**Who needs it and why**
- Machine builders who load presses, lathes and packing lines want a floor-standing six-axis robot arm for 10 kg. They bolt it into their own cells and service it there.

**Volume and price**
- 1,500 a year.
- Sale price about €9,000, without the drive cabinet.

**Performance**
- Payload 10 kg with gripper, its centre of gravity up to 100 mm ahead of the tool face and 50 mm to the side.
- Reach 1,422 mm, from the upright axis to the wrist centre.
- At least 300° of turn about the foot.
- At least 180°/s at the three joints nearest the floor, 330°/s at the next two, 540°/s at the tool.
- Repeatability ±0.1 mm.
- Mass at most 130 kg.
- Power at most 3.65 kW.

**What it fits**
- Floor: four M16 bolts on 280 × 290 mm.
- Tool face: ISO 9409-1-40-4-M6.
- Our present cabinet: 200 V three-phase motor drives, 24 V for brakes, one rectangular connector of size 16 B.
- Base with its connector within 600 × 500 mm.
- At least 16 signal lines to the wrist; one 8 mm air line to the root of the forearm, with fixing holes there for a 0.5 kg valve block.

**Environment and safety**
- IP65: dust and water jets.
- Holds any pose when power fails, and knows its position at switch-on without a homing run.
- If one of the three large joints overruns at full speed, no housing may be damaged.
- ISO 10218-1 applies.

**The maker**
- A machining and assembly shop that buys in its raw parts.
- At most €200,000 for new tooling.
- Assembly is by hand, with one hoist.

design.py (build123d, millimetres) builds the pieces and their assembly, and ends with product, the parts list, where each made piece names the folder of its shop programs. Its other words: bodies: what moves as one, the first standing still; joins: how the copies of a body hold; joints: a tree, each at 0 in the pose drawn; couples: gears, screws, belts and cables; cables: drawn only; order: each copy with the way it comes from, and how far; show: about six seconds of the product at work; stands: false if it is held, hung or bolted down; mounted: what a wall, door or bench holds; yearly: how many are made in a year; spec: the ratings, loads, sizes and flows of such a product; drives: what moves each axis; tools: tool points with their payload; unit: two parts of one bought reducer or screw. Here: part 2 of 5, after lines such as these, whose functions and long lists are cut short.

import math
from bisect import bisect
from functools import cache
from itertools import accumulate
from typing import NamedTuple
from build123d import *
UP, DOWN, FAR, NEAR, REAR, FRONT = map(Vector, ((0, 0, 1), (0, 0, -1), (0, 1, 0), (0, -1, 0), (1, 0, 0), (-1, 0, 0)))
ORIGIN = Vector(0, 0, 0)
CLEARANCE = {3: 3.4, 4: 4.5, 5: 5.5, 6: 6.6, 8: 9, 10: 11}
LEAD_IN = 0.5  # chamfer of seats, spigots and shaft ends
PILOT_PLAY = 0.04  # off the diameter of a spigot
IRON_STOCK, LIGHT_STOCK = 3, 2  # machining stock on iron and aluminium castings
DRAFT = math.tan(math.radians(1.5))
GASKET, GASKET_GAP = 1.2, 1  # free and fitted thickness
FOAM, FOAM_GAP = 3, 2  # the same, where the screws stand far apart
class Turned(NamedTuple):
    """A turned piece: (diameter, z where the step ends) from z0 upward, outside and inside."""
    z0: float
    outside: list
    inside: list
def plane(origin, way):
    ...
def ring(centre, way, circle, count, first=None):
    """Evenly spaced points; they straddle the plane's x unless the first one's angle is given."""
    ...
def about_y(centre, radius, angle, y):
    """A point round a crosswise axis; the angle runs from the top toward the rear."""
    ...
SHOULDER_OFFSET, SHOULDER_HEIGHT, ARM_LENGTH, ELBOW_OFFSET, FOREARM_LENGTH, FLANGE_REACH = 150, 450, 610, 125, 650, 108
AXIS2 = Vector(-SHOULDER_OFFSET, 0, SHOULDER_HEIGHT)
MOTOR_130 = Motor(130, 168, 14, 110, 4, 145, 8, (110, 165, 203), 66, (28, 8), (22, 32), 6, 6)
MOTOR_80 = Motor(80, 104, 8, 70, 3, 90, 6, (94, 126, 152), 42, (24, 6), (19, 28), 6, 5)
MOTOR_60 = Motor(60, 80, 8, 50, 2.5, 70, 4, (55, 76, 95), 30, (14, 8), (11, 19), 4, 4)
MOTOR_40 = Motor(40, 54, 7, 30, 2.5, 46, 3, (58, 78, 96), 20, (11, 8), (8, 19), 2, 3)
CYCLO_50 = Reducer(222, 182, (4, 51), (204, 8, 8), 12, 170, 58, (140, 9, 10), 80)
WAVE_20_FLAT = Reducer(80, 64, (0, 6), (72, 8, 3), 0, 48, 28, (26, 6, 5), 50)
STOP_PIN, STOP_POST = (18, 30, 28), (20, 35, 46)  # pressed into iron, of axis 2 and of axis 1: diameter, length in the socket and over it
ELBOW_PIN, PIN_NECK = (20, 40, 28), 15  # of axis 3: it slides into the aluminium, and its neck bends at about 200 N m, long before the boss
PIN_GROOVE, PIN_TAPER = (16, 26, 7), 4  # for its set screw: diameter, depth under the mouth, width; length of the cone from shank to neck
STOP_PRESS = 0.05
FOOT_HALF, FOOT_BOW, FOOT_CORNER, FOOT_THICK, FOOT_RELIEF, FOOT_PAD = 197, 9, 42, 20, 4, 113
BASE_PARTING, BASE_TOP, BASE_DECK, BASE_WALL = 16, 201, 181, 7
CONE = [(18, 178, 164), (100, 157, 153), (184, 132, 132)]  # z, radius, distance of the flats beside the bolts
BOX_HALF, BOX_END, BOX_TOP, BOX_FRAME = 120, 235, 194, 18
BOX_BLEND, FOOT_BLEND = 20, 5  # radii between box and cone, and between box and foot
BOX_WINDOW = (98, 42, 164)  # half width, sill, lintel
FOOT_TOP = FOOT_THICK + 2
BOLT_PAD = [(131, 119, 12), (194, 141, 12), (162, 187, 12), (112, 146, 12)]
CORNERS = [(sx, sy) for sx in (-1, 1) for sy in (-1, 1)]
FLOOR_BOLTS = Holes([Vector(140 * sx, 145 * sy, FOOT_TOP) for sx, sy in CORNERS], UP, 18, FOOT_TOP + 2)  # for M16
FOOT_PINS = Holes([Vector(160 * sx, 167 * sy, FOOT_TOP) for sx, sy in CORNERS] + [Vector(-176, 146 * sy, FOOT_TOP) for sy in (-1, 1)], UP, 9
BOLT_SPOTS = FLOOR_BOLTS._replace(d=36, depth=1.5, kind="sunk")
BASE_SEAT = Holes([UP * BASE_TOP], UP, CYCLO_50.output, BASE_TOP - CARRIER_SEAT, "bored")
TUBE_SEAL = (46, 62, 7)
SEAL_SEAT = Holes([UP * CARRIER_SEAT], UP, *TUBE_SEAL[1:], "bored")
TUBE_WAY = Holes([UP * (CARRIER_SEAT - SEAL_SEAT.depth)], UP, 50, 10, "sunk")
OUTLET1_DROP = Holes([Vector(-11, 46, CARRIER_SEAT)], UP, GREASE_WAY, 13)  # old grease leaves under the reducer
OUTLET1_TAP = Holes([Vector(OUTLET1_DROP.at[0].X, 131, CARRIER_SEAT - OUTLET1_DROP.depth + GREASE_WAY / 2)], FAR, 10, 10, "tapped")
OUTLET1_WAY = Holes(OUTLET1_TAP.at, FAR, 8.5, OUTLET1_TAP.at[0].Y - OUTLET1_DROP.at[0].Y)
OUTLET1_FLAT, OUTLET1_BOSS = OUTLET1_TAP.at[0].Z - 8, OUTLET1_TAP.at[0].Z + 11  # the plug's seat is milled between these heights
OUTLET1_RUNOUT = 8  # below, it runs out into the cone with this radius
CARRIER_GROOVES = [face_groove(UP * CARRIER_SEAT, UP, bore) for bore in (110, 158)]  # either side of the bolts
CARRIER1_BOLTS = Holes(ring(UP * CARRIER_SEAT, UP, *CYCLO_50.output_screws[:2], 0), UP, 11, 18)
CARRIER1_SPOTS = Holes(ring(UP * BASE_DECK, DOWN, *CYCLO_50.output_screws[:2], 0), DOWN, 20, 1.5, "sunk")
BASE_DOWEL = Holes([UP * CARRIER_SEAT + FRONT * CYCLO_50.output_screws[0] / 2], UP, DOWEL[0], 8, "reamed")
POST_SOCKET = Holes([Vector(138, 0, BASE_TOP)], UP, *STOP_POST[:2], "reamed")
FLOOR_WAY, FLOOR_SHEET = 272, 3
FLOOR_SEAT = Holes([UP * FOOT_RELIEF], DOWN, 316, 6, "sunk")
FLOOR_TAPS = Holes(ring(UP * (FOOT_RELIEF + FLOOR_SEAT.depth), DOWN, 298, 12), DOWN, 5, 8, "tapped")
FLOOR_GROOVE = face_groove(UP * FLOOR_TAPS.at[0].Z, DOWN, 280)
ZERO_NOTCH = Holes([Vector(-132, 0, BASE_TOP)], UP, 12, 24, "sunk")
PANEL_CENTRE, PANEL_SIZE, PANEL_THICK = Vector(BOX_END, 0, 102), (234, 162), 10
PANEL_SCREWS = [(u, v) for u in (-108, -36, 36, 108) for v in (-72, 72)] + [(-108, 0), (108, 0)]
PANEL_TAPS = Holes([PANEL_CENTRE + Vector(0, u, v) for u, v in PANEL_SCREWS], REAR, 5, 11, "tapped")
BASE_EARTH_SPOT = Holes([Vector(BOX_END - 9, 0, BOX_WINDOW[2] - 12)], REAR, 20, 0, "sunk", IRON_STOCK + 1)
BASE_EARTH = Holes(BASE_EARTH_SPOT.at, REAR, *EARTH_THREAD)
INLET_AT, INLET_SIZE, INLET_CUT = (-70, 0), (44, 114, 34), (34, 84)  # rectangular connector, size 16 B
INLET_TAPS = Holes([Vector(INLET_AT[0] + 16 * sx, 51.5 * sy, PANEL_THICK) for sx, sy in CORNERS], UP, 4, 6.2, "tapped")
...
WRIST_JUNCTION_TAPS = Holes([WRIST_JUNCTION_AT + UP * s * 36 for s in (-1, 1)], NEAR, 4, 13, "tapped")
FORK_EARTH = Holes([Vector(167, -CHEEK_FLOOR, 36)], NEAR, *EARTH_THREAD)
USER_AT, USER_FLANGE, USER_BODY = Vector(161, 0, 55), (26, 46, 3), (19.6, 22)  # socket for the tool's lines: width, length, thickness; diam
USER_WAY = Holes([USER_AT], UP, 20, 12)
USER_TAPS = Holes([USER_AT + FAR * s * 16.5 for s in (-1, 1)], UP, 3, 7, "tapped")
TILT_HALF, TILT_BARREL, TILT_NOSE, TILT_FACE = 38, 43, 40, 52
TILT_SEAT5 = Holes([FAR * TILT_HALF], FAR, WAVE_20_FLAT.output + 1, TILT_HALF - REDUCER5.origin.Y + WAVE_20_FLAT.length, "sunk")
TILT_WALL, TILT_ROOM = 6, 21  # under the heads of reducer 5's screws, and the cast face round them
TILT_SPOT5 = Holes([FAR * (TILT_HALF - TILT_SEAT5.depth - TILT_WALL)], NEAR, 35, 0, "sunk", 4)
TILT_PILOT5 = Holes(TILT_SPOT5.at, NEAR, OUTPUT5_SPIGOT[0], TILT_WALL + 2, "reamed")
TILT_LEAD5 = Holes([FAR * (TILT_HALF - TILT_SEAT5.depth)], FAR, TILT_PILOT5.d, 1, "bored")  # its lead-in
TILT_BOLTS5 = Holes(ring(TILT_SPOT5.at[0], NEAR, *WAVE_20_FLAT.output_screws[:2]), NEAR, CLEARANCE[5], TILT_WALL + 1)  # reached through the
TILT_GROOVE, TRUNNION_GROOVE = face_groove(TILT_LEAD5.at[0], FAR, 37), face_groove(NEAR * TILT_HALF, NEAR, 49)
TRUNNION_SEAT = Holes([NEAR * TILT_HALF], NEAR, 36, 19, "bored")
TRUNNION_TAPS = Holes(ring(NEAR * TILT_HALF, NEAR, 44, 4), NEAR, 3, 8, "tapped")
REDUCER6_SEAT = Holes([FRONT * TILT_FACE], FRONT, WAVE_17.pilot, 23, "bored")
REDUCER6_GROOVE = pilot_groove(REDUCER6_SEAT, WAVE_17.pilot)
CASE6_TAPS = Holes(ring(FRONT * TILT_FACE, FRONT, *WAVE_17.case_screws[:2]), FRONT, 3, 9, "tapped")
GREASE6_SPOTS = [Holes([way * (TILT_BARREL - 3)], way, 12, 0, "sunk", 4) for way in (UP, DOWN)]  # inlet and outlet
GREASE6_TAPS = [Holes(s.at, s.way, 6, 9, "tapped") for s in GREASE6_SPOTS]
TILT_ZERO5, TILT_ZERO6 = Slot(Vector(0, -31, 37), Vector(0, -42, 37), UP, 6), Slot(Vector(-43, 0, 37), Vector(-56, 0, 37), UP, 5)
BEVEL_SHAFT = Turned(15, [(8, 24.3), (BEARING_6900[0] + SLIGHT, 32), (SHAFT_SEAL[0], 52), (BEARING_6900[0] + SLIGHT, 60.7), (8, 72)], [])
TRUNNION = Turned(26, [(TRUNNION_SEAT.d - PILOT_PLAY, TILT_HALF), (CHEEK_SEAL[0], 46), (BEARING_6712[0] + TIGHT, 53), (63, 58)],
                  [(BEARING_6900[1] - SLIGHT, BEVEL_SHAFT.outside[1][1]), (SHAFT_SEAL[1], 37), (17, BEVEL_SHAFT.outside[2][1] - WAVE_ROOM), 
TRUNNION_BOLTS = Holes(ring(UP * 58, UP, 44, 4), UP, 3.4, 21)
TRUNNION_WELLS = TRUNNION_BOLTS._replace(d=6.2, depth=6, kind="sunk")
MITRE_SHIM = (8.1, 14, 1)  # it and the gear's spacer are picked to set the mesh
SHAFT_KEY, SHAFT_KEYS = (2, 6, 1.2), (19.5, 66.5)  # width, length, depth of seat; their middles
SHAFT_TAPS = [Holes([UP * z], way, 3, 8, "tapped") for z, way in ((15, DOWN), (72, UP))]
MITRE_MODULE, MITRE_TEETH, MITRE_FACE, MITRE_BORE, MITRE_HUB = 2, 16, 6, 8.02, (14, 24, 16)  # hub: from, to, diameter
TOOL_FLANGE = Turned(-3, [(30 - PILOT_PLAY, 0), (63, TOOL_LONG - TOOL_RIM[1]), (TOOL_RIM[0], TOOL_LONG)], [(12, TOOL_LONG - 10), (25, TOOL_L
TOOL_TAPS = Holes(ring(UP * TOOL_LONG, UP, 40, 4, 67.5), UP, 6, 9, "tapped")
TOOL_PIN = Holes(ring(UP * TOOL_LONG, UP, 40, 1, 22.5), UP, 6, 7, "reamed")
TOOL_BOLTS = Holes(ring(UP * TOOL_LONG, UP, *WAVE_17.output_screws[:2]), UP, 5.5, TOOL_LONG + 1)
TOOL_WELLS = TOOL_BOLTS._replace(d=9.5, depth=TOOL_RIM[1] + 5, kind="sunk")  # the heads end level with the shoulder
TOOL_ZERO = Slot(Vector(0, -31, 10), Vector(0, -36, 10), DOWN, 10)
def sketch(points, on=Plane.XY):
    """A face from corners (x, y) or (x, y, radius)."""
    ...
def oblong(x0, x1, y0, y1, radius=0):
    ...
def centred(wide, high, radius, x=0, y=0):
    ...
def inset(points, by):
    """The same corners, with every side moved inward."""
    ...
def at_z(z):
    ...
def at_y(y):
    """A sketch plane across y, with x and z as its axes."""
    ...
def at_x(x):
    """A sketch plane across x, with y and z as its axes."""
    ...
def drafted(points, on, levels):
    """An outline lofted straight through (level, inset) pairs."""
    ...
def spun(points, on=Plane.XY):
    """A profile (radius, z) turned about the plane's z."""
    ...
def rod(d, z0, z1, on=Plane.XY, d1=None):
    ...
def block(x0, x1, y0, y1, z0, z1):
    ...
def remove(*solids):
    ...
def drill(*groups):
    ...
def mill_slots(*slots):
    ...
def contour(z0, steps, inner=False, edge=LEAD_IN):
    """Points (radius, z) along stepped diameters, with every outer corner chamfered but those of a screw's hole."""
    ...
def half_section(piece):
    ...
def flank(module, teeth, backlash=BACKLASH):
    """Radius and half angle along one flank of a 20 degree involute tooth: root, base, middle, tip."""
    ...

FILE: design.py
def toothed(gear, z, backlash=BACKLASH, room=0):
    """A gear's outline with a tooth on +x; room lifts tip and root, for the hub that it slides into."""
    side, edges = flank(gear.module, gear.teeth, backlash), []
    side = [(side[0][0] + room, side[0][1]), side[1], side[2], (side[3][0] + room, side[3][1])]
    step = 2 * math.pi / gear.teeth
    for k in range(gear.teeth):
        spot = lambda r, a: Vector(r * math.cos(k * step + a), r * math.sin(k * step + a), z)
        rise, fall = [spot(r, -a) for r, a in side], [spot(r, a) for r, a in side[::-1]]
        edges += [Edge.make_line(*rise[:2]), Edge.make_three_point_arc(*rise[1:]), Edge.make_three_point_arc(rise[3], spot(side[3][0], 0), fall[0]), Edge.make_three_point_arc(*fall[:3]),
                  Edge.make_line(*fall[2:]), Edge.make_line(fall[3], spot(side[0][0], step - side[0][1]))]
    return Wire(edges)


def hob(gear):
    rim = Wire.make_circle(gear.module * (gear.teeth / 2 + 2), at_z(gear.z0))
    extrude(Face(rim, [toothed(gear, gear.z0, room=0)]), gear.z1 - gear.z0, dir=UP, mode=Mode.SUBTRACT)


def keyway_reach(bore, key):
    return round(bore / 2 + {2: 1, 4: 1.8, 6: 2.8}[key], 1)  # DIN 6885


def keyway(bore, key, z0, z1):
    remove(block(0, keyway_reach(bore, key), -key / 2 - 0.01, key / 2 + 0.01, z0, z1))


def section(x, y0, y1, z0, z1, n, mid, slope):
    """The outline across X at x: widest at height mid, from where both halves lean in by the draft. n: 2 an ellipse, 6 nearly square, above and below."""
    y, half, edges = (y0 + y1) / 2, (y1 - y0) / 2, []
    for high, power in zip((z1 - mid, z0 - mid), n):
        lean = min(slope * abs(high), 0.6 * half)
        turns = [k * math.pi / 400 for k in range(401)]
        rise = [abs(math.sin(t)) ** (2 / power) if 0 < k < 400 else 0 for k, t in enumerate(turns)]
        fine = [(y + (half - lean * r) * math.copysign(abs(math.cos(t)) ** (2 / power), math.cos(t)), mid + high * r) for t, r in zip(turns, rise)]
        run = [0, *accumulate(math.dist(a, b) for a, b in zip(fine, fine[1:]))]
        spots = [(bisect(run, s := run[-1] * k / 16) - 1, s) for k in range(1, 16)]
        points = [fine[0], *([a + (b - a) * (s - run[i]) / (run[i + 1] - run[i]) for a, b in zip(fine[i], fine[i + 1])] for i, s in spots), fine[-1]]
        ways = [Vector(0, -lean, way * high).normalized() * (run[-1] / 16) for way in (1, -1)]
        edges.append(Edge.make_spline([Vector(x, *p) for p in points], ways, parameters=list(range(17)), scale=False))
    return Wire(edges)


def even(rows, count):
    """Rows at even steps, on curves that pass through the given ones and never overshoot them."""
    steps = [math.hypot(b[0] - a[0], max(abs(v - u) for u, v in zip(a[1:5], b[1:5]))) for a, b in zip(rows, rows[1:])]
    rates = [[(v - u) / h for u, v in zip(a, b)] for a, b, h in zip(rows, rows[1:], steps)]
    slopes = [rates[0], *([2 * p * q / (p + q) if p * q > 0 else 0 for p, q in zip(a, b)] for a, b in zip(rates, rates[1:])), rates[-1]]
    out = []
    for i in range(count):
        s, k = i * sum(steps) / (count - 1), 0
        while k < len(steps) - 1 and s > steps[k]:
            s, k = s - steps[k], k + 1
        t, h = s / steps[k], steps[k]
        out.append([(1 + 2 * t) * (1 - t) ** 2 * a + t * (1 - t) ** 2 * h * p + t * t * (3 - 2 * t) * b + t * t * (t - 1) * h * q for a, b, p, q in zip(rows[k], rows[k + 1], slopes[k], slopes[k + 1])])
    return out


def body(rows, mid, on=Plane.XY, count=14, slope=DRAFT):
    """A smooth solid along the plane's x through rows (x, y0, y1, z0, z1, n above, n below), parted at z = mid."""
    return Solid.make_loft([on * section(*r[:5], r[5:7], mid, slope) for r in even(rows, count)])


UPRIGHT = Plane(ORIGIN, x_dir=UP, z_dir=FAR)  # rows run up z, with x across and y as their height
CROSSWISE = Plane(ORIGIN, x_dir=FAR, z_dir=UP)  # rows run along y


# ======== Base
def foot_outline(z, by):
    half, edges = FOOT_HALF - by, []
    straight, diagonal = FOOT_HALF - FOOT_CORNER, FOOT_HALF - FOOT_CORNER + (FOOT_CORNER - by) / math.sqrt(2) - 0.5
    for turn in range(0, 360, 90):
        side = [Vector(x, y, z).rotate(Axis.Z, turn) for x, y in ((half, -straight), (half + FOOT_BOW, 0), (half, straight), (diagonal, diagonal), (straight, half))]
        edges += [Edge.make_three_point_arc(*side[:3]), Edge.make_three_point_arc(*side[2:])]
    return Wire(edges)


def cone_outline(z, radius, flats):
    """A circle, flattened on the four diagonals."""
    reach = lambda a: min(radius, flats / math.cos(math.radians(a % 90 - 45)))
    return Wire([Edge.make_spline([Vector(reach(a), 0, z).rotate(Axis.Z, a) for a in range(0, 360, 15)], periodic=True, parameters=list(range(25)))])


def box_outline(x, top, by=0):
    lean = (top - BASE_PARTING) * DRAFT / 2
    return sketch(inset([(-BOX_HALF - lean, BASE_PARTING), (BOX_HALF + lean, BASE_PARTING), (BOX_HALF - lean, top, 12), (-BOX_HALF + lean, top, 12)], by), at_x(x)).outer_wire()


def cone_and_box():
    with BuildPart() as part:
        add(Solid.make_loft([cone_outline(*row) for row in CONE]))
        add(Solid.make_loft([box_outline(x, top) for x, top in ((28, BOX_TOP), (192, BOX_TOP), (BOX_END + IRON_STOCK, BOX_TOP - 10))], ruled=True))
        fillet([e for e in part.edges() if e.bounding_box().size.Z > BOX_TOP / 2 and e.bounding_box().size.X > BOX_BLEND and abs(e.center().Y) > BOX_HALF / 2], BOX_BLEND)
    return part.part


@cache
def base_outside():
    with BuildPart() as part:
        add(Solid.make_loft([foot_outline(z, by) for z, by in ((-IRON_STOCK, 0.6), (BASE_PARTING, 0), (FOOT_THICK - 1.2, 1.2), (FOOT_THICK, 4))], ruled=True))
        relief = [(-FOOT_PAD - 2, -5), (FOOT_PAD + 2, -5), (FOOT_PAD, FOOT_RELIEF, 3), (-FOOT_PAD, FOOT_RELIEF, 3)]
        for across in (Plane.XZ, Plane.YZ):
            extrude(sketch(relief, across), 250, both=True, mode=Mode.SUBTRACT)
        for sx, sy in CORNERS:
            add(drafted([(sx * x, sy * y, r) for x, y, r in BOLT_PAD], at_z, [(FOOT_THICK - 1, -1), (FOOT_TOP, 0)]))
        add(cone_and_box())
        z, radius, flats = CONE[0]
        add(Solid.make_loft([cone_outline(z + up, radius + out, flats + out) for up, out in ((1, 7), (4, 1.6), (12, -5))], ruled=True))  # blend into the foot
        add(spun([(0, 180), (128, 180), (126, 187), (124, BASE_TOP, 7), (112, BASE_TOP + IRON_STOCK), (0, BASE_TOP + IRON_STOCK)]))
        side, toe = BOX_HALF + 2.2, FOOT_THICK - 0.2
        for s in (-1, 1):
            blend = [(side - 3, toe - 2), (side + FOOT_BLEND + 2, toe - 2), (side + FOOT_BLEND + 2, toe), (side, toe + 0.6, FOOT_BLEND), (side - 0.6, toe + FOOT_BLEND + 3), (side - 3, toe + FOOT_BLEND + 3)]
            extrude(sketch([(s * y, *rest) for y, *rest in blend], at_x(100)), FOOT_HALF - 104, dir=REAR)
        add(rod(48, 185, BASE_TOP + IRON_STOCK, plane(REAR * POST_SOCKET.at[0].X, UP), 45))
        outlet = OUTLET1_TAP.at[0]  # boss for the grease outlet
        add(drafted(oblong(outlet.X - 11, outlet.X + 11, 110, outlet.Y + IRON_STOCK, 4), at_z, [(160, -1.5), (OUTLET1_BOSS, 0)]))
    return part.part


@cache
def base_room():
    """The core: cone, box, and the windows of floor plate, rear plate and cable tube."""
    with BuildPart() as part:
        add(Solid.make_loft([cone_outline(z, radius - BASE_WALL, flats - BASE_WALL) for z, radius, flats in CONE]))
        add(block(-200, 200, -200, 200, FOOT_THICK, BASE_DECK), mode=Mode.INTERSECT)
        add(rod(FLOOR_WAY, -10, FOOT_THICK + 5))
        add(Solid.make_loft([box_outline(x, BOX_TOP - 6, BASE_WALL) for x in (60, BOX_END - BOX_FRAME)], ruled=True))
        half, sill, lintel = BOX_WINDOW
        extrude(sketch(oblong(-half, half, sill, lintel, 10), at_x(BOX_END - 30)), 40)
        add(rod(TUBE_WAY.d - 2 * IRON_STOCK, BASE_DECK - 5, BASE_TOP + 10))
        remove(rod(24, -ZERO_NOTCH.depth - 5, -10, plane(ZERO_NOTCH.at[0] + REAR * 2, UP)), *(rod(14, 0, FLOOR_TAPS.depth + 7, plane(p, UP)) for p in FLOOR_TAPS.at))  # bosses that keep these holes blind
        outlet = OUTLET1_TAP.at[0]
        remove(rod(STOP_POST[0] + 26, -STOP_POST[1] - 11, 0, plane(POST_SOCKET.at[0], UP)), block(outlet.X - 9, outlet.X + 9, 36, 140, outlet.Z - 11, BASE_TOP))
        earth = BASE_EARTH.at[0]
        extrude(sketch(oblong(-13, 13, earth.Z - 7, lintel + 22, 5), at_x(earth.X + IRON_STOCK)), 16, dir=FRONT, mode=Mode.SUBTRACT)  # lug for the earth screw
    return part.part


def make_base():
    with BuildPart() as part:
        add(base_outside())
        remove(base_room())
        remove(block(-250, 250, -250, 250, -10, 0), block(-170, 170, -170, 170, BASE_TOP, 210), block(BOX_END, 260, -150, 150, 5, 200))  # machined faces
        extrude(sketch(oblong(OUTLET1_TAP.at[0].Y, 160, OUTLET1_FLAT - OUTLET1_RUNOUT, 220, OUTLET1_RUNOUT), at_x(0)), 45, both=True, mode=Mode.SUBTRACT)
        drill(BOLT_SPOTS, FLOOR_BOLTS, FOOT_PINS, ZERO_NOTCH, POST_SOCKET, PANEL_TAPS, BASE_EARTH_SPOT, BASE_EARTH, FLOOR_SEAT, FLOOR_TAPS, FLOOR_GROOVE)
        drill(BASE_SEAT, SEAL_SEAT, TUBE_WAY, CARRIER1_BOLTS, CARRIER1_SPOTS, BASE_DOWEL, *CARRIER_GROOVES, OUTLET1_DROP, OUTLET1_WAY, OUTLET1_TAP)
    return part.part


# ======== Turret
SHOULDER = plane(AXIS2, FAR)


@cache
def turret_outside():
    with BuildPart() as part:
        rim, under = CYCLO_50.outer / 2, TURRET_FACE - IRON_STOCK
        add(spun([(0, under), (rim, under), (rim, TURRET_DECK, 8), (42, TURRET_DECK + 4, 4), (39, MOTOR1_FACE + IRON_STOCK), (0, MOTOR1_FACE + IRON_STOCK + 1)]))
        pedestal = oblong(MOTOR1_AT.X - PEDESTAL_HALF, MOTOR1_AT.X + PEDESTAL_HALF, PEDESTAL_UNDER, MOTOR1_FACE + IRON_STOCK + 2, 3)
        add(drafted(pedestal, at_y, [(-PEDESTAL_HALF, 1.8), (0, 0), (PEDESTAL_HALF, 1.8)]))
        add(spun([(0, TURRET_FACE + 1), (36, TURRET_FACE + 1, 14), (52, PEDESTAL_UNDER + 4), (0, PEDESTAL_UNDER + 4)], plane(REAR * MOTOR1_AT.X, UP)))  # belly under the pinion
        add(body([(*row, row[-1]) for row in NECK], 0, UPRIGHT) - block(-250, 0, NECK_RIM, DRUM_END, 250, 550))
        barrel = Edge.make_spline([Vector(r, 0, y) for r, y in DRUM])
        ends = [barrel @ 1, Vector(0, 0, DRUM[-1][1]), Vector(0, 0, HOOD_RIM), barrel @ 0]
        add(SHOULDER * Solid.revolve(Face(Wire([barrel, *(Edge.make_line(a, b) for a, b in zip(ends, ends[1:]))])), 360, Axis.Z))
        (reach, half, bottom), (brow, wide, chin, top) = STOP_LUG, LUG_HEAD
        lug = [(-100, TURRET_FACE + 2), (-rim - 5, TURRET_FACE + 2, 3), (-rim - 5, bottom, 3), (-reach, bottom, 3), (-reach, chin + 10), (-120, top + 10), (-100, top + 10)]
        add(drafted(lug, at_y, [(-half, 0.4), (0, 0), (half, 0.4)]))
        add(drafted(oblong(-brow, -100, chin, top, 3), at_y, [(-wide, 0.6), (0, 0), (wide, 0.6)]))
        add(spun([(0, -50), (21, -50), (16, 2), (0, 3)], plane(LIFT_BOSS, UP)))
        for p in STOP2_SOCKETS.at:
            add(rod(STOP2_BOSS + 4, -DRUM_END, IRON_STOCK, plane(p, FAR), STOP2_BOSS))
    return part.part


@cache
def turret_rooms():
    """The cores: gear room, shoulder drum and the pocket in the neck"""
    d, ceiling = GEAR_ROOM
    gear_room = spun([(0, TURRET_FACE - 10), (86, TURRET_FACE - 10), (86, TURRET_FACE + 2), (d / 2 + 2, TURRET_FACE + 9, 4), (d / 2, ceiling, 3), (26, ceiling), (26, TUBE_COLLAR[2] - IRON_STOCK), (20, TUBE_COLLAR[2] - IRON_STOCK), (20, MOTOR1_FACE + 12), (0, MOTOR1_FACE + 12)])
    drum = spun([(0, -60), (84, -60), (83, MOTOR2_FACE - IRON_STOCK, 3), (52, MOTOR2_FACE - IRON_STOCK), (52, -15), (95, -15, 8), (92, 46, 10), (62, 46), (62, REDUCER2_FACE + IRON_STOCK), (77, REDUCER2_FACE + IRON_STOCK, 3), (78, 105), (0, 105)], SHOULDER)
    hood = drafted([(-105, 440), (-40, 425, 8), (-38, 455, 10), (-88, 508)], at_y, [(-60, -0.5), (MOTOR2_FACE - 4, 0.5)])
    pocket = drafted(NECK_POCKET, at_y, [(-32, 1.5), (90, -1)]) - rod(STOP2_BOSS + 4, -STOP_PIN[1] - 14, 0, plane(STOP2_SOCKETS.at[0], FAR))
    bosses = [rod(22, -1, MOTOR2_TAPS.depth + 8, plane(p, FAR)) for p in MOTOR2_TAPS.at] + [rod(34, 5, LIFT_TAP.depth + 11, plane(LIFT_BOSS, DOWN))]  # they keep these holes blind
    return gear_room, (drum - bosses).fuse(hood), pocket


def make_turret():
    with BuildPart() as part:
        add(turret_outside())
        remove(*turret_rooms())
        remove(rod(CYCLO_50.outer + 4, TURRET_FACE - 8, TURRET_FACE), block(PEDESTAL_EDGE, 165, -72, 72, MOTOR1_FACE, MOTOR1_FACE + 8))  # machined faces
        remove(block(-280, 0, DRUM_END, 110, 320, 570), block(-90, 90, GUIDE_FLAT, 115, TURRET_DECK, TURRET_DECK + 6))
        extrude(sketch(centred(LEAD_CLAMP_SPAN + 24, CLAMP_THICK + 2, CLAMP_THICK / 2 + 0.99, 0, LEAD_CLAMP_AT.Y), at_z(TURRET_DECK)), 6, dir=UP, mode=Mode.SUBTRACT)
        mill_slots(TURRET_ZERO2)
        drill(LEAD_CLAMP_TAPS, TURRET_ZERO1)
        drill(TURRET_PILOT, GEAR_BEARING_SEAT, CASE1_TAPS, CASE1_THROUGH, BEARING_RELIEF, COLLAR_SEAT, TUBE_MOUTH, MOTOR1_SEAT, PINION_ROOM, MOTOR1_TAPS, GREASE1_SPOT, GREASE1_TAP, GUIDE_TAPS)
        drill(MOTOR2_RECESS, MOTOR2_SEAT, MOTOR2_TAPS, CASE2_RECESS, REDUCER2_SEAT, CASE2_TAPS, STOP2_SOCKETS, DRAIN_HOLES, LIFT_SPOT, LIFT_TAP, GREASE2_SPOT, GREASE2_TAP)
    return part.part


# ======== Upper arm
def shank(wall=0, full=SHANK_FULL):
    return body([(z, wall - half, half - wall, near + wall, far - wall, full, full) for z, half, near, far in SHANK], ARM_PARTING, UPRIGHT)


@cache
def arm_outside():
    with BuildPart() as part:
        add(shank())
        for z, face, (near, widest, end, far) in ((0, HUB2_FACE, HUB2), (ARM_LENGTH, HUB3_FACE, HUB3)):
            add(spun([(0, face - IRON_STOCK), (near, face - IRON_STOCK), (widest, ARM_PARTING), (end, far, 7), (0, far)], plane(UP * z, FAR)))
        wing, wing_top, half, top = BLOCK2
        add(drafted([(-wing, 60), (wing, 60), (wing, wing_top, 4), (half + 2, wing_top + 2, 3), (half, top, 5), (-half, top, 5), (-half - 2, wing_top + 2, 3), (-wing, wing_top, 4)], at_y, [(BLOCK2_FACE, 0.4), (135, -0.6)]))
        half, bottom, top, face = BLOCK2_NOSE
        add(drafted(oblong(-half, half, bottom, top, 3), at_y, [(face, 0), (135, -1.5)]))
        half, reach = BLOCK3
        add(drafted([(-half, ARM_LENGTH - 50), (-half, ARM_LENGTH - reach + 10, 4), (0, ARM_LENGTH - reach, 30), (half, ARM_LENGTH - reach + 10, 4), (half, ARM_LENGTH - 50)], at_y, [(BLOCK3_FACE, 0.5), (138, -0.7)]))
        reach, tip, root = LUG3
        on = lambda y: Plane(Vector(0, y, ARM_LENGTH), x_dir=about_y(ORIGIN, 1, LUG3_ANGLE, 0), z_dir=FAR)
        add(drafted([(45, 0), (reach, 0, 3), (reach, tip, 6), (45, root)], on, [(BLOCK3_FACE, 0.3), (ARM_PARTING, -0.8), (ARM_PARTING + 3, 1.5)]))
        for p in CLAMP_SEATS:
            add(drafted(oblong(-28, 28, p.Z - 9, p.Z + 9, 6), at_y, [(160, -1.5), (CLAMP_PAD + IRON_STOCK, 0)]))
    return part.part


@cache
def arm_rooms():
    """The shank's core with its three windows, and the pockets of the hubs."""
    with BuildPart() as hollow:
        add(shank(ARM_WALL, CORE_FULL))
        add(block(-80, 80, 100, 200, *SHANK_HOLLOW), mode=Mode.INTERSECT)
        z, wide, high = OVAL
        extrude(sketch(oblong(-wide / 2, wide / 2, z - high / 2, z + high / 2, wide / 2 - 0.5), at_y(155)), 35, dir=NEAR)
        add(drafted(oblong(-wide / 2, wide / 2, z - high / 2, z + high / 2, wide / 2 - 0.5), at_y, [(128, -5), (135, 0.2)]))  # its eased rim
        for low, top in CABLE_WINDOWS:
            extrude(sketch(oblong(-WINDOW_WIDE / 2, WINDOW_WIDE / 2, low, top, WINDOW_WIDE / 2 - 0.5), at_y(155)), 45, dir=FAR)
    pockets, (inner, relief, deep) = [], SEAT_RELIEF
    for seat in (ARM_SEAT2, ARM_SEAT3):
        on, r, floor = plane(seat.at[0], FAR), seat.d / 2, seat.depth + HUB_FLOOR + 2
        pockets += [spun([(0, floor), (r + 2, floor, 4), (r + 5, 100), (0, 100)], on), spun([(0, -10), (r - 2.5, -10), (r - 3.5, seat.depth - IRON_STOCK, 3), (relief / 2 + 1, seat.depth - IRON_STOCK), (relief / 2, seat.depth + deep, 2), (inner / 2 + 0.5, seat.depth + deep, 2), (inner / 2, seat.depth - IRON_STOCK), (0, seat.depth - IRON_STOCK)], on)]
    pockets[0] -= rod(14, -3, IRON_STOCK, plane(ARM_EARTH.at[0], FAR), 13)  # boss for the earth screw
    return hollow.part, pockets


def make_upper_arm():
    hollow, pockets = arm_rooms()
    with BuildPart() as part:
        add(arm_outside())
        remove(hollow, *pockets)
        remove(block(-90, 90, 80, HUB2_FACE, -90, 90), block(-80, 80, 75, HUB3_FACE, ARM_LENGTH - 80, ARM_LENGTH + 80))  # machined faces
        remove(block(-30, 30, 100, 170, -90, ARM_GATE), *(block(-40, 40, CLAMP_PAD, 190, p.Z - 14, p.Z + 14) for p in CLAMP_SEATS))
        drill(ARM_SEAT2, ARM_SEAT3, ARM_BOLTS2, ARM_BOLTS3, ARM_SPOTS2, ARM_SPOTS3, *ARM_DOWELS, JACK_TAPS, CLAMP_TAPS, ARM_EARTH_SPOT, ARM_EARTH, *HUB_GROOVES, *HUB_SPOTS, *HUB_OUTLETS)
        mill_slots(ARM_ZERO2, ARM_ZERO3)
    return part.part


# ======== Elbow
FOREARM_AXIS = plane(AXIS4_LOCAL, REAR)


def cup(wall=0):
    return body([(y, wall - half, half - wall, wall - bottom, top - wall, 2.3 if y < 50 else 2, 2) for y, half, top, bottom in CUP], 0, CROSSWISE, 8, 0)

def deck_outline(by):
    return inset([(BULKHEAD - 10, BOX_NEAR), (BOX_BACK, BOX_NEAR, BOX_ROUND), (BOX_BACK, BOX_FAR, BOX_ROUND), (BULKHEAD - 10, BOX_FAR)], by)


def bulkhead_outline():
    return [(BOX_NEAR, DECK_UNDER, 6), (BOX_FAR, DECK_UNDER, 6), (BOX_FAR - 2, BOX_ROOF, BOX_ROUND), (BOX_NEAR + 2, BOX_ROOF, BOX_ROUND)]


def tower_plan(wall):
    """The tower from above: its back follows the bend of the leads."""
    far = TOWER_AT.Y + TOWER_SIZE[0] / 2
    return inset([(TOWER_AT.X - 20, 60), (TOWER_AT.X + TOWER_LONG, 60), (TOWER_AT.X + TOWER_LONG, far, TOWER_ROUND), (TOWER_AT.X - 20, far)], wall)


def tower_outside():
    near, far, front = TOWER_FACE - LIGHT_STOCK, TOWER_AT.Y + TOWER_SIZE[0] / 2, TOWER_AT.X - LIGHT_STOCK
    low, top = (TOWER_AT.Z + s * TOWER_SIZE[1] / 2 for s in (-1, 1))
    side = [(70, DECK_UNDER), (TOWER_FOOT, DECK_UNDER, 6), (TOWER_FOOT, low, 3), (far + 1, low), (far + 1, top + 1), (near, top + 1), (near, DECK + 1), (70, DECK + 1)]
    with BuildPart() as part:
        extrude(sketch(tower_plan(0), at_z(DECK_UNDER)), top - DECK_UNDER, dir=UP)
        fillet(part.edges().group_by(Axis.Z)[-1], 3)
        extrude(sketch(side, at_x(front)), TOWER_LONG + 10, dir=REAR, mode=Mode.INTERSECT)
    return part.part


@cache
def elbow_outside():
    with BuildPart() as part:
        add(cup())
        (y0, z0), (y1, z1) = CUP_SLANT
        extrude(sketch([(y0, z0), (y1, z1), (y0 - 10, z1), (y0 - 10, z0 + 17)], at_x(-90)), 180, dir=REAR, mode=Mode.SUBTRACT)
        add(drafted(deck_outline(1), at_z, [(DECK_UNDER - 1, 9), (DECK - 4, 0), (DECK + LIGHT_STOCK, 0)]))
        add(drafted(oblong(-32, 36, -46, 56, 14), at_z, [(50, 0), (DECK_UNDER + 2, 0)]))  # neck
        add(drafted(bulkhead_outline(), at_x, [(BULKHEAD_FRONT, 7), (BULKHEAD_FRONT + 7, 4.5), (BULKHEAD - 6, 0.5), (BULKHEAD + LIGHT_STOCK, 0)]))
        add(spun([(0, NOSE[0][1]), *NOSE, (0, NOSE[-1][1])], FOREARM_AXIS))
        for y in (-GUSSET_Y, GUSSET_Y):
            extrude(sketch([(-129, 76), (-72, 0), (-10, 20), (-10, DECK_UNDER + 3), (-120, DECK_UNDER + 3)], at_y(y)), GUSSET_THICK / 2, both=True)
        rib, out = CUP_RIB
        add(drafted(rib, at_y, [(-out, 1), (-GUSSET_Y, 0)]))
        half, pin, case = STOP3_BOSS / 2, STOP3_SOCKET.at[0], rod(CASE3_ROOM + 1, REDUCER3_FACE + LIGHT_STOCK, 95, plane(ORIGIN, FAR))
        on = lambda y: Plane(Vector(pin.X, y, pin.Z), x_dir=Vector(-pin.X, 0, -pin.Z), z_dir=FAR)
        add(drafted([(-half, -half, half - 1), (36, -half - 4), (36, half + 4), (-half, half, half - 1)], on, [(GUSSET_Y, -1.5), (BOX_FAR + LIGHT_STOCK, 0)]) - case)
        ear = EAR_TAP.at[0]
        add(drafted(oblong(ear.X - EAR_HALF, ear.X + EAR_HALF, 70, ear.Y + EAR_HALF, EAR_HALF - 1), at_z, [(DECK - 15, 0), (DECK + LIGHT_STOCK, 0)]))
        add(tower_outside())
    return part.part


@cache
def elbow_rooms():
    """The cores: motor cup with the grease room behind it, the belt room with the nose, and the tower's room."""
    with BuildPart() as drive:
        add(cup(CUP_WALL))
        add(block(-90, 90, -69, -LIGHT_STOCK, -90, 90), mode=Mode.INTERSECT)
        add(body([(y, CUP_WALL - CUP[0][1], CUP[0][1] - CUP_WALL, CUP_WALL - CUP[0][3], CUP[0][2] - CUP_WALL, 2.3, 2) for y in (-80, -60)], 0, CROSSWISE, 2, 0))
        add(spun([(0, -5), (33, -5), (33, 11), (63, 11, 6), (61, 52, 6), (52, 52), (52, 80), (0, 80)], plane(ORIGIN, FAR)))
    with BuildPart() as belt:
        y0, y1, half, floor, taper = BELT_ROOM
        add(Solid.make_loft([sketch(oblong(y0, y, ELBOW_OFFSET - half, ELBOW_OFFSET + half, 5), at_x(x)).outer_wire() for x, y in ((floor, y1 - taper), (BULKHEAD - 6, y1), (BULKHEAD + 8, y1))], ruled=True))
        seat = NOSE_FACE + REDUCER4_SEAT.depth - LIGHT_STOCK
        add(spun([(0, NOSE_FACE - 10), (53, NOSE_FACE - 10), (53, seat, 2), (43.5, seat), (43.5, floor + 3), (0, floor + 3)], FOREARM_AXIS))
    with BuildPart() as tower:
        extrude(sketch(oblong(*TOWER_ROOM, NOTCH_ROUND), at_y(TOWER_FACE - 10)), 2 * TOWER_WAY, dir=FAR)
        extrude(sketch(tower_plan(BOX_WALL), at_z(DECK)), BOX_ROOF - DECK, dir=UP, mode=Mode.INTERSECT)
        add(rod(TOWER_WAY - 0.2, -10, TOWER_ROOM[0] - TOWER_AT.X + 4, plane(TOWER_AT, REAR), TOWER_WAY - 1))
    return drive.part, belt.part, tower.part


def make_elbow_housing():
    with BuildPart() as part:
        add(elbow_outside())
        remove(*elbow_rooms())
        remove(block(BULKHEAD, 80, -80, 130, DECK, 200) - block(TOWER_AT.X, 80, TOWER_FACE, 130, DECK, 200), block(NOSE_FACE - 5, NOSE_FACE, -70, 70, 55, 195))  # machined faces
        remove(rod(CASE3_ROOM, REDUCER3_FACE, 95, plane(ORIGIN, FAR)), block(ELBOW_GATE, 80, -40, 40, -25, 25), block(-120, -30, BOX_FAR, 95, -5, 74))
        drill(MOTOR3_RECESS, MOTOR3_SEAT, MOTOR3_TAPS, REDUCER3_SEAT, CASE3_TAPS, STOP3_SOCKET, STOP3_SET_SPOT, STOP3_SET_TAP)
        drill(REDUCER4_SEAT, REDUCER4_WAY, REDUCER4_GROOVE, CASE4_TAPS, PLATE4_TAPS, LEAD_WAY, HOOD_TAPS, EAR_TAP, WRIST_CLAMP_TAPS, TOWER_TAPS, ELBOW_EARTH, GREASE3_SPOT, GREASE3_TAP)
        mill_slots(ELBOW_ZERO3, ELBOW_ZERO4)
    return part.part


def hood(wall, front, foot):
    """The elbow cover's form, or with a wall the room under it."""
    side = inset([(front - wall, foot - wall), (BOX_BACK, foot - wall), (BOX_BACK - 2, 125, 80), (BOX_BACK - 22, BOX_ROOF, 2 * BOX_ROUND), (front - wall, BOX_ROOF)], wall)
    with BuildPart() as part:
        extrude(sketch(side, at_y(BOX_NEAR + wall)), BOX_FAR - BOX_NEAR - 2 * wall, dir=FAR)
        draft(part.faces().filter_by(Axis.Y), at_z(HOOD_FOOT), 1.2)
        fillet([e for f in part.faces().sort_by(Axis.Y)[::len(part.faces()) - 1] for e in f.edges() if e.center().X > front + 1 and e.center().Z > foot + 1], BOX_ROUND - wall)
    return part.part


def notch(foot, by=0):
    """The opening in the cover's far wall, or a line round it: x and z."""
    x0, x1, _, top = TOWER_ROOM
    return [(x0 - by, foot), (x1 + by, foot), (x1 + by, top + by, NOTCH_ROUND + by), (x0 - by, top + by, NOTCH_ROUND + by)]


@cache
def elbow_cover_forms():
    """The casting's outside, and its core."""
    front, foot = BULKHEAD + FOAM_GAP - LIGHT_STOCK, HOOD_FOOT - LIGHT_STOCK
    with BuildPart() as room:
        add(hood(BOX_WALL, front - 5, foot - 5))
        for p in HOOD_TAPS.at:  # columns for the screws, tied to the wall
            out, r = (NEAR, 7.5) if p.X < 0 else (REAR, 10)
            remove(drafted(oblong(-r, 30, -r, r, r - 0.1), lambda z: Plane(Vector(p.X, p.Y, z), x_dir=out, z_dir=UP), [(foot - 6, 0), (BOX_ROOF, -1.8)]))
        remove(drafted(oblong(PAD_XS[0] - 7, PAD_XS[1] + 7, PAD_MID - 48, PAD_MID + 48, 6), at_z, [(BOX_ROOF - 9, 0), (BOX_ROOF, -3)]))
        extrude(sketch(notch(foot - 5), at_y(BOX_FAR + LIGHT_STOCK + 1)), 24, dir=NEAR)
    with BuildPart() as part:
        add(hood(0, front, foot))
        for p in HOOD_TAPS.at[1:]:  # scallops over the rear screws
            remove(drafted(oblong(p.X - 6, p.X + 30, p.Y - 6, p.Y + 6, 5.9), at_z, [(HOOD_SEAT + LIGHT_STOCK, 0), (BOX_ROOF + 2, -1.2)]))
        for x in PAD_XS:
            add(drafted(oblong(x - PAD_SIZE[0] / 2, x + PAD_SIZE[0] / 2, PAD_MID - PAD_SIZE[1] / 2, PAD_MID + PAD_SIZE[1] / 2, 5), at_z, [(BOX_ROOF - 1, -2), (PAD_TOP + LIGHT_STOCK, 0.5)]))
        add(spun([(0, -3), (22, -3), (17, LIGHT_STOCK), (0, LIGHT_STOCK)], plane(AIR_OUT_TAP.at[0], NEAR)))
        extrude(sketch(notch(foot, NOTCH_LAND), at_y(BOX_FAR + LIGHT_STOCK)), 18, dir=NEAR)  # land for the tower's gasket
        ear = EAR_TAP.at[0]
        add(drafted(oblong(ear.X - EAR_HALF, ear.X + EAR_HALF, 70, ear.Y + EAR_HALF, EAR_HALF - 1), at_z, [(foot, 0), (HOOD_FOOT + EAR_HIGH + 1, 0.5)]))
    return part.part, room.part


def make_elbow_cover():
    outside, room = elbow_cover_forms()
    with BuildPart() as part:
        add(outside)
        remove(room)
        remove(block(-100, 80, -80, 110, 80, HOOD_FOOT), block(-100, BULKHEAD + FOAM_GAP, -80, 100, 80, 200), block(-100, 80, -80, 100, PAD_TOP, 200))  # machined faces
        remove(block(-100, 80, -80, BOX_NEAR, 100, 150), block(-20, 80, BOX_FAR, 100, 80, 170))
        drill(HOOD_BOLTS, HOOD_WELLS, EAR_SPOT, PAD_TAPS, AIR_OUT_TAP)
    return part.part


# ======== Forearm and wrist
@cache
def forearm_tube_outside():
    r, rim, root = TUBE_OUTER / 2, TUBE_FLANGE / 2, TUBE_FLANGE_THICK
    with BuildPart() as part:
        end = [(0, -LIGHT_STOCK), (rim, -LIGHT_STOCK), (rim, root, 1.5), (r, root, 1.5)]
        add(spun(end + [(x, TUBE_LENGTH - z, *radius) for x, z, *radius in end[::-1]]))
        for z, way in ((0, 1), (TUBE_LENGTH, -1)):
            rib = [(r - 2, z + way * (root - 2)), (rim - 0.5, z + way * (root - 2)), (rim - 0.5, z + way * (root + 2)), (r - 1, z + way * (root + RIB_LONG))]
            with PolarLocations(0, TUBE_RIBS):
                add(Solid.extrude(sketch(rib, at_y(-RIB_THICK / 2)), FAR * RIB_THICK))
    return part.part


def make_forearm_tube():
    with BuildPart() as part:
        add(forearm_tube_outside())
        remove(rod(TUBE_INNER, -5, TUBE_LENGTH + 5), rod(120, -5, 0), rod(120, TUBE_LENGTH, TUBE_LENGTH + 5))
        drill(*TUBE_REGISTERS, *TUBE_SEATS, *TUBE_BOLTS, *TUBE_DOWELS, *TUBE_GROOVES)
    return part.part


def throat(by):
    """The side outline of what lies behind the fork's throat, moved in by a wall."""
    (x0, z0), (x1, z1) = THROAT, RAMP
    far = x1 + (x1 - x0) / (z1 - z0) * 12
    return inset([(x0 - 0.5, 0, 30), (x0, -z0, 10), (far, -z1 - 12), (300, -z1 - 12), (300, z1 + 12), (far, z1 + 12), (x0, z0, 10)], by)


def user_outline(by=0):
    wide, long, _ = USER_FLANGE
    return inset(centred(wide, long, wide / 2 - 1, USER_AT.X, USER_AT.Y), by)


@cache
def fork_outside():
    side = CHEEK_FACE + LIGHT_STOCK
    with BuildPart() as gap:
        extrude(sketch([(-CHEEK_INNER, 0), (-CHEEK_INNER - 60 * DRAFT, -60), (CHEEK_INNER + 60 * DRAFT, -60), (CHEEK_INNER, 0), (CHEEK_INNER + 60 * DRAFT, 60), (-CHEEK_INNER - 60 * DRAFT, 60)], at_x(-70)), 200, dir=REAR)
        extrude(sketch(throat(0), at_y(0)), 50, both=True, mode=Mode.SUBTRACT)
    with BuildPart() as part:
        add(body([(x, -wide, wide, -high, high, n, n) for x, wide, high, n in FORK], 0, count=24))
        nose = [(COVER_RIM[0][0] - 0.5, 0, 150), (COVER_RIM[1][0], -54, 28), (300, -54), (300, 54), (COVER_RIM[1][0], 54, 28)]
        extrude(sketch(nose, at_y(0)), side, both=True, mode=Mode.INTERSECT)
        remove(gap.part)
        add(rod(CHEEK_SEAL[1] + 9, 0, CHEEK_SEAL[2] + 1, plane(CHEEK_SEAL_AT, NEAR)))  # boss for the lip seal
        add(rod(WAVE_20_FLAT.outer, 0, REDUCER5_BOSS, plane(REDUCER5_SEAT.at[0], NEAR)))  # boss for the reducer's screws
        add(drafted(user_outline(-1), at_z, [(48, -2), (USER_AT.Z + LIGHT_STOCK, 0)]))  # pad for the user socket
        add(rod(13, -6, 0, plane(CHEEK_TAP.at[0], UP), 11))
    return part.part


@cache
def fork_room():
    """The core: motor bay, belt pockets and the way to the tube"""
    with BuildPart() as part:
        extrude(sketch(oblong(60, 197, -31.5, 31.5, 3), at_y(0)), 70, both=True)
        add(body([(60, -42, 42, -45, 45, 8, 8), (190, -42, 42, -45, 45, 8, 8), (203, -38, 38, -42, 42, 4, 4), (214, -28, 28, -28, 28, 2, 2)], 0, count=20, slope=0))
        extrude(sketch(throat(FORK_WALL), at_y(0)), 80, both=True, mode=Mode.INTERSECT)
        add(rod(FORK_BORE + 2, 205, FORK_BACK + 12, plane(ORIGIN, REAR), FORK_BORE))
        outline, half = LEAD_PASSAGE
        extrude(sketch(outline), half, both=True)
        for way in (FAR, NEAR):
            extrude(sketch(inset(BELT_POCKET, 1.5), at_y(way.Y * (CHEEK_FLOOR + 1.5))), 18, dir=way)
            add(rod(REDUCER5_SEAT.d - 4, 35, 60, plane(ORIGIN, way)))
    return part.part


def make_wrist_fork():
    with BuildPart() as part:
        add(fork_outside())
        remove(fork_room())
        for way in (FAR, NEAR):  # machined faces and pockets
            extrude(sketch(oblong(-70, 230, -60, 60), at_y(way.Y * CHEEK_FACE)), 10, dir=way, mode=Mode.SUBTRACT)
            extrude(sketch(BELT_POCKET, at_y(way.Y * CHEEK_FLOOR)), 12, dir=way, mode=Mode.SUBTRACT)
        d, high = FORK_SPIGOT
        remove(spun([(d / 2, 0), (60, 0), (60, 10), (0, 10), (0, high), (d / 2 - LEAD_IN, high), (d / 2, high - LEAD_IN)], plane(REAR * FORK_BACK, REAR)))
        remove(block(130, 190, -40, 40, USER_AT.Z, 60))
        drill(REDUCER5_SEAT, REDUCER5_GROOVE, CASE5_TAPS, CHEEK_BEARING_SEAT, CHEEK_SEAL_SEAT, PLATE5_TAPS, PLATE6_TAPS, *COVER_TAPS_WRIST, FORK_TAPS, FORK_DOWEL)
        drill(USER_WAY, USER_TAPS, CHEEK_TAP, WRIST_JUNCTION_TAPS, FORK_EARTH)
        mill_slots(FORK_ZERO)
    return part.part


def cover_form(wall, below=0):
    rim, crown = inset(COVER_RIM, wall), inset(COVER_CROWN, wall / 2)
    edge = [tuple(a + (b - a) * 0.72 for a, b in zip(p, q)) for p, q in zip(rim, crown)]
    levels = [(inset(rim, -below * 0.05), -below), (inset(rim, 0.3), COVER_SKIRT - wall / 3), (edge, COVER_HIGH - wall - 1.8), (crown, COVER_HIGH - wall)]
    return Solid.make_loft([sketch(points, at_z(z)).outer_wire() for points, z in levels], ruled=True)


@cache
def cover_tools():
    """What the two dies form: the room under the wrist cover, and the scallops and holes of its screws."""
    spots = [plane(Vector(x, y, 0), UP) for x, y in COVER_SCREWS]
    with BuildPart() as room:
        add(cover_form(COVER_WALL + 0.3, 1))
        remove(*(rod(13, -2, COVER_HIGH, on, 15) for on in spots))
    return room.part, [spun([(0, 0), (1.7, 0), (1.9, COVER_SEAT), (4.5, COVER_SEAT), (5.1, COVER_HIGH + 1), (0, COVER_HIGH + 1)], on) for on in spots]


def make_wrist_cover():
    room, scallops = cover_tools()
    with BuildPart() as part:
        add(cover_form(0))
        remove(room, *scallops)
    return part.part


@cache
def tilt_outside():
    side, front = TILT_HALF + LIGHT_STOCK, TILT_FACE + LIGHT_STOCK
    with BuildPart() as part:
        add(spun([(0, -side - 3), (TILT_BARREL - 4, -side - 3), (TILT_BARREL, 0, 200), (TILT_BARREL - 4, side + 3), (0, side + 3)], plane(ORIGIN, FAR)))
        add(spun([(0, 0), (TILT_NOSE - 3, 0), (TILT_NOSE - 0.5, 30, 20), (TILT_NOSE, front + 3), (0, front + 3)], plane(ORIGIN, FRONT)))
        add(drafted(oblong(-front - 1, 60, -side - 1, side + 1), at_z, [(-50, 1.3), (0, 0), (50, 1.3)]), mode=Mode.INTERSECT)
    return part.part


@cache
def tilt_room():
    """The core: the room of the mitre gears"""
    with BuildPart() as part:
        add(spun([(0, -50), (16, -50), (16, -22), (33, -22, 6), (33, TILT_ROOM, 6), (0, TILT_ROOM)], plane(ORIGIN, FAR)))
        add(spun([(0, 10), (19, 10), (20, 21, 4), (28.5, 28, 4), (29, 62), (0, 62)], plane(ORIGIN, FRONT)))
    return part.part


def make_tilt_body():
    with BuildPart() as part:
        add(tilt_outside())
        remove(tilt_room())
        add(block(-TILT_FACE, 50, -TILT_HALF, TILT_HALF, -50, 50), mode=Mode.INTERSECT)  # machined faces
        drill(TILT_SEAT5, TILT_SPOT5, TILT_PILOT5, TILT_LEAD5, TILT_BOLTS5, TILT_GROOVE, TRUNNION_SEAT, TRUNNION_TAPS, TRUNNION_GROOVE, REDUCER6_SEAT, REDUCER6_GROOVE, CASE6_TAPS, *GREASE6_SPOTS, *GREASE6_TAPS)
        mill_slots(TILT_ZERO5, TILT_ZERO6)
    return part.part


# ======== Turned pieces and gears
def tube_profiles():
    """Outside and inside (radius, z): the lower end is tapered for the lip seal, and belled for the cables."""
    (collar, under, over), track, bore = TUBE_COLLAR, TUBE_SEAL[0], TUBE_BORE / 2
    outside = contour(BASE_DECK, [(track, under), (collar + 0.06, over), (track, TUBE_TOP)])
    return [(track / 2 - 0.7, BASE_DECK), (track / 2, BASE_DECK + 2.5), *outside[2:]], [(bore + 1.8, BASE_DECK), (bore + 0.6, BASE_DECK + 1.2), (bore, BASE_DECK + 4), (bore, TUBE_TOP - 1), (bore + 1, TUBE_TOP)]


def make_cable_tube():
    outside, inside = tube_profiles()
    with BuildPart() as part:
        revolve(sketch(outside + inside[::-1], Plane.XZ), Axis.Z)
        drill(TUBE_GROOVE)
    return part.part


def make_bearing_spacer():
    with BuildPart() as part:
        revolve(half_section(BEARING_SPACER), Axis.Z)
    return part.part


def pin_blank(d, sunk, proud):
    return Turned(-sunk, [(d + STOP_PRESS, proud)], [])


def make_stop_pin():
    with BuildPart() as part:
        revolve(half_section(pin_blank(*STOP_PIN)), Axis.Z)
    return part.part


def elbow_pin_profile():
    """Points (radius, z) from the end of the shank; the mouth of the socket is z = 0."""
    (d, sunk, proud), (root, down, wide) = ELBOW_PIN, PIN_GROOVE
    shank, neck = (d - PILOT_PLAY) / 2, PIN_NECK / 2
    groove = [(shank, -down - wide / 2 - LEAD_IN), (shank - LEAD_IN, -down - wide / 2), (root / 2, -down - wide / 2), (root / 2, wide / 2 - down), (shank, wide / 2 - down)]
    return [(shank - LEAD_IN, -sunk), (shank, LEAD_IN - sunk), *groove, (shank, 1 - PIN_TAPER), (neck, 1), (neck, proud - LEAD_IN), (neck - LEAD_IN, proud)]


def make_elbow_stop_pin():
    with BuildPart() as part:
        revolve(sketch([(0, -ELBOW_PIN[1]), *elbow_pin_profile(), (0, ELBOW_PIN[2])], Plane.XZ), Axis.Z)
    return part.part


def make_stop_post():
    with BuildPart() as part:
        revolve(half_section(pin_blank(*STOP_POST)), Axis.Z)
    return part.part


def make_centre_gear():
    with BuildPart() as part:
        revolve(half_section(CENTRE_GEAR), Axis.Z)
        hob(CENTRE_SPLINE)
        hob(CENTRE_TEETH)
    return part.part


def make_pinion():
    with BuildPart() as part:
        revolve(half_section(PINION), Axis.Z)
        hob(PINION_TEETH)
        keyway(MOTOR_130.shaft[0], MOTOR_130.key, 0, PINION.outside[-1][1])
    return part.part


def input_gear(blank, teeth, motor):
    with BuildPart() as part:
        revolve(half_section(blank), Axis.Z)
        hob(teeth)
        keyway(motor.shaft[0], motor.key, 0, blank.inside[0][1] - CHIP_ROOM)
    return part.part


def make_input_gear_2():
    return input_gear(INPUT_GEAR2, INPUT2_TEETH, MOTOR_130)


def make_input_gear_3():
    return input_gear(INPUT_GEAR3, INPUT3_TEETH, MOTOR_80)


def groove_side(teeth):
    """Half a belt groove on +x: its root, the two ends of its flank, and the middle and end of the tip's round."""
    tips, along = pulley_tips(teeth) / 2, REAR.rotate(Axis.Z, GROOVE_FLARE)
    centre, across = REAR * (tips - GROOVE_DEEP + GROOVE_ROOT), UP.cross(along)
    off = centre.dot(across) + GROOVE_ROOT + GROOVE_TIP
    corner = across * off + along * math.sqrt((tips - GROOVE_TIP) ** 2 - off ** 2)
    return [centre + FRONT * GROOVE_ROOT, centre + across * GROOVE_ROOT, *(corner + way.normalized() * GROOVE_TIP for way in (-across, corner.normalized() - across, corner))]


def pulley(blank, teeth, key=0, bolts=None):
    left = groove_side(teeth)
    right = [Vector(p.X, -p.Y) for p in left]
    with BuildPart() as part:
        revolve(half_section(blank), Axis.Z)
        groove = Wire([Edge.make_three_point_arc(right[1], *left[:2]), *(edge for side in (left, right) for edge in (Edge.make_line(*side[1:3]), Edge.make_three_point_arc(*side[2:]))),
                       *Wire.make_polygon([left[4], left[4] * 1.1, right[4] * 1.1, right[4]], close=False).edges()])
        with PolarLocations(0, teeth, 180 / teeth):
            remove(Solid.extrude(at_z(PULLEY_FLANGE) * Face(groove), UP * PULLEY_WIDE))
        if key:
            keyway(round(blank.inside[0][0]), key, 0, PULLEY_WIDE)
        else:
            drill(bolts)
    return part.part


def make_motor_pulley():
    return pulley(MOTOR_PULLEY, SMALL_TEETH, MOTOR_60.key)


def make_small_pulley():
    return pulley(SMALL_PULLEY, SMALL_TEETH, MOTOR_40.key)


def make_axis_4_pulley():
    return pulley(AXIS4_PULLEY, LARGE_TEETH, bolts=PULLEY4_BOLTS)


def make_output_flange():
    with BuildPart() as part:
        revolve(half_section(OUTPUT_FLANGE), Axis.Z)
        drill(OUTPUT4_BOLTS, OUTPUT4_WELLS, OUTPUT4_TAPS, OUTPUT4_DOWEL, OUTPUT4_GROOVE)
        mill_slots(OUTPUT4_ZERO)
    return part.part


def make_cable_sleeve():
    with BuildPart() as part:
        revolve(half_section(SLEEVE), Axis.Z)
    return part.part


def make_trunnion():
    with BuildPart() as part:
        revolve(half_section(TRUNNION), Axis.Z)
        drill(TRUNNION_BOLTS, TRUNNION_WELLS)
    return part.part


def key_outline(z, wide, long, x):
    return sketch(oblong(-wide / 2, wide / 2, z - long / 2, z + long / 2, wide / 2 - 0.01), at_x(x))


def make_bevel_shaft():
    wide, long, deep = SHAFT_KEY
    with BuildPart() as part:
        revolve(half_section(BEVEL_SHAFT), Axis.Z)
        for z in SHAFT_KEYS:
            extrude(key_outline(z, wide, long, BEVEL_SHAFT.outside[0][0] / 2 - deep), 2 * deep, dir=REAR, mode=Mode.SUBTRACT)
        drill(*SHAFT_TAPS)
    return part.part


MITRE_CONE = MITRE_MODULE * MITRE_TEETH / math.sqrt(2)  # apex to the heel of the teeth
MITRE_TOE = 1 - MITRE_FACE / MITRE_CONE

def mitre_blank():
    """Outside and inside profiles (radius, z), from the toe to the hub; the apex is the origin."""
    heel = lambda up, size=1: (round((MITRE_CONE + up) / math.sqrt(2) * size, 2), round((MITRE_CONE - up) / math.sqrt(2) * size, 2))
    front, back, hub = MITRE_HUB
    tip, toe, bore = heel(MITRE_MODULE), heel(MITRE_MODULE, MITRE_TOE), MITRE_BORE / 2
    outside = [toe, tip, (tip[0] + tip[1] - 19, 19), (hub / 2, 19), (hub / 2, back - LEAD_IN), (hub / 2 - LEAD_IN, back)]
    return outside, [(toe[0] - 0.4, toe[1]), (toe[0] - 0.4 + toe[1] - front, front), (bore, front), (bore, back - LEAD_IN), (bore + LEAD_IN, back)]


def mitre_gap():
    """Half a tooth gap at the heel, (across, above the pitch cone): root, start of the flank, its middle, and past the tip."""
    teeth = MITRE_TEETH * math.sqrt(2)
    base, pressure = MITRE_CONE * math.cos(math.radians(20)), math.radians(20)
    involute = lambda a: math.tan(a) - a
    half = lambda r: math.pi / teeth / 2 + BACKLASH / MITRE_CONE - involute(pressure) + involute(math.acos(min(base / r, 1)))
    side = [(r * math.sin(half(r)), r * math.cos(half(r)) - MITRE_CONE) for r in (base, MITRE_CONE + 0.5, MITRE_CONE + MITRE_MODULE + 0.5)]
    return [(0, -1.25 * MITRE_MODULE), *side]


def make_mitre_gear():  # the pair has spiral teeth of both hands, drawn straight
    outside, inside = mitre_blank()
    along, across = Vector(1, 0, 1).normalized(), Vector(1, 0, -1).normalized()
    with BuildPart() as part:
        revolve(sketch(outside + inside[::-1], Plane.XZ), Axis.Z)
        wires = []
        for size in (MITRE_TOE - 0.08, 1.08):
            left, right = ([(along * MITRE_CONE + across * v + FAR * s * u) * size for u, v in mitre_gap()] for s in (1, -1))
            wires.append(Wire([Edge.make_three_point_arc(right[1], left[0], left[1]), Edge.make_three_point_arc(*left[1:]), Edge.make_line(left[3], right[3]), Edge.make_three_point_arc(*right[:0:-1])]))
        with PolarLocations(0, MITRE_TEETH):
            remove(Solid.make_loft(wires, ruled=True))
        keyway(round(MITRE_BORE), SHAFT_KEY[0], *MITRE_HUB[:2])
    return part.part


def make_mitre_shim():
    with BuildPart() as part:
        add(make_ring(*MITRE_SHIM))
        keyway(round(MITRE_BORE), SHAFT_KEY[0], 0, MITRE_SHIM[2])
    return part.part


def make_tool_flange():
    with BuildPart() as part:
        revolve(half_section(TOOL_FLANGE), Axis.Z)
        drill(TOOL_TAPS, TOOL_PIN, TOOL_BOLTS, TOOL_WELLS)
        mill_slots(TOOL_ZERO)
    return part.part


# ======== Sheet pieces
class Flat(NamedTuple):
    """A piece cut from sheet: its outline, its windows, and its round holes (x, y, diameter)."""
    thick: float
    outline: list
    windows: list
    holes: list


def disc(d):
    return centred(d, d, d / 2 - 0.5)


def cut_out(flat):
    extrude(sketch(flat.outline), flat.thick, dir=UP)
    for window in flat.windows:
        extrude(sketch(window), flat.thick, dir=UP, mode=Mode.SUBTRACT)
    if flat.holes:
        remove(*(rod(d, 0, flat.thick, plane(Vector(x, y), UP)) for x, y, d in flat.holes))


def sheet_piece(flat, *taps):
    with BuildPart() as part:
        cut_out(flat)
        drill(*taps)
    return part.part


def motor_plate(plate, motor):
    outline, slots = plate
    bolts = [(p.X, p.Y, CLEARANCE[motor.screw]) for p in ring(ORIGIN, UP, motor.circle, 4)]
    return Flat(PLATE_THICK, outline, [centred(CLEARANCE[4] + SLOT_TRAVEL, CLEARANCE[4], 2.2, x, y) for x, y in slots], [(0, 0, motor.pilot + 0.3), *bolts])


def notched(points, spots, half):
    """A rim's corners with a notch, open to the edge, at each screw on its two long sides."""
    out = []
    for a, b in zip(points, [*points[1:], points[0]]):
        out.append(a)
        if a[1] == b[1]:
            way, side = math.copysign(half, b[0] - a[0]), math.copysign(half, a[1])
            for x, y in sorted((p for p in spots if p[1] * a[1] > 0), key=lambda p: p[0] * way):
                out += [(x - way, a[1]), (x - way, y - side, half - 0.1), (x + way, y - side, half - 0.1), (x + way, a[1])]
    return out


PANEL = Flat(PANEL_THICK, centred(*PANEL_SIZE, 8), [centred(*INLET_CUT, 3, *INLET_AT)], [])
PANEL_OUTSIDE, PANEL_INSIDE = (PANEL_BOLTS, INLET_TAPS, AIR_TAP), (PLATE_EARTH, BOARD_TAPS, STRAP_TAPS, BRACKET_TAPS)
PANEL_GASKET = Flat(GASKET, PANEL.outline, [centred(2 * BOX_WINDOW[0], BOX_WINDOW[2] - BOX_WINDOW[1], 10)], [(u, v, 6) for u, v in PANEL_SCREWS])
FLOOR_PLATE = Flat(FLOOR_SHEET, disc(FLOOR_SEAT.d - 2), [], [(p.X, p.Y, CLEARANCE[5]) for p in FLOOR_TAPS.at])
MOTOR_PLATES = {4: motor_plate(PLATE4, MOTOR_60), 5: motor_plate(PLATE5, MOTOR_60), 6: motor_plate(PLATE6, MOTOR_40)}
WRIST_GASKET = Flat(GASKET, notched(inset(COVER_RIM, 0.4), COVER_SCREWS[2:4], 2), [[(-41.5, -39.5, 39), (175, -39.5, 3), (180, -34, 3), (199, -34, 8), (199, 34, 8), (180, 34, 3), (175, 39.5, 3), (-41.5, 39.5, 39)]],
                    [(x, y, CLEARANCE[3]) for x, y in COVER_SCREWS[:2] + COVER_SCREWS[4:]])
EAR_FRONT, EAR_BACK, EAR_END = EAR_TAP.at[0].X - EAR_HALF + 1, EAR_TAP.at[0].X + EAR_HALF - 1, EAR_TAP.at[0].Y + EAR_HALF - 1
TOWER_GASKET = Flat(FOAM, [*notch(HOOD_FOOT, 6)[1:], notch(HOOD_FOOT, 6)[0], notch(HOOD_FOOT, 1)[0], *notch(HOOD_FOOT, 1)[:0:-1]], [], [])
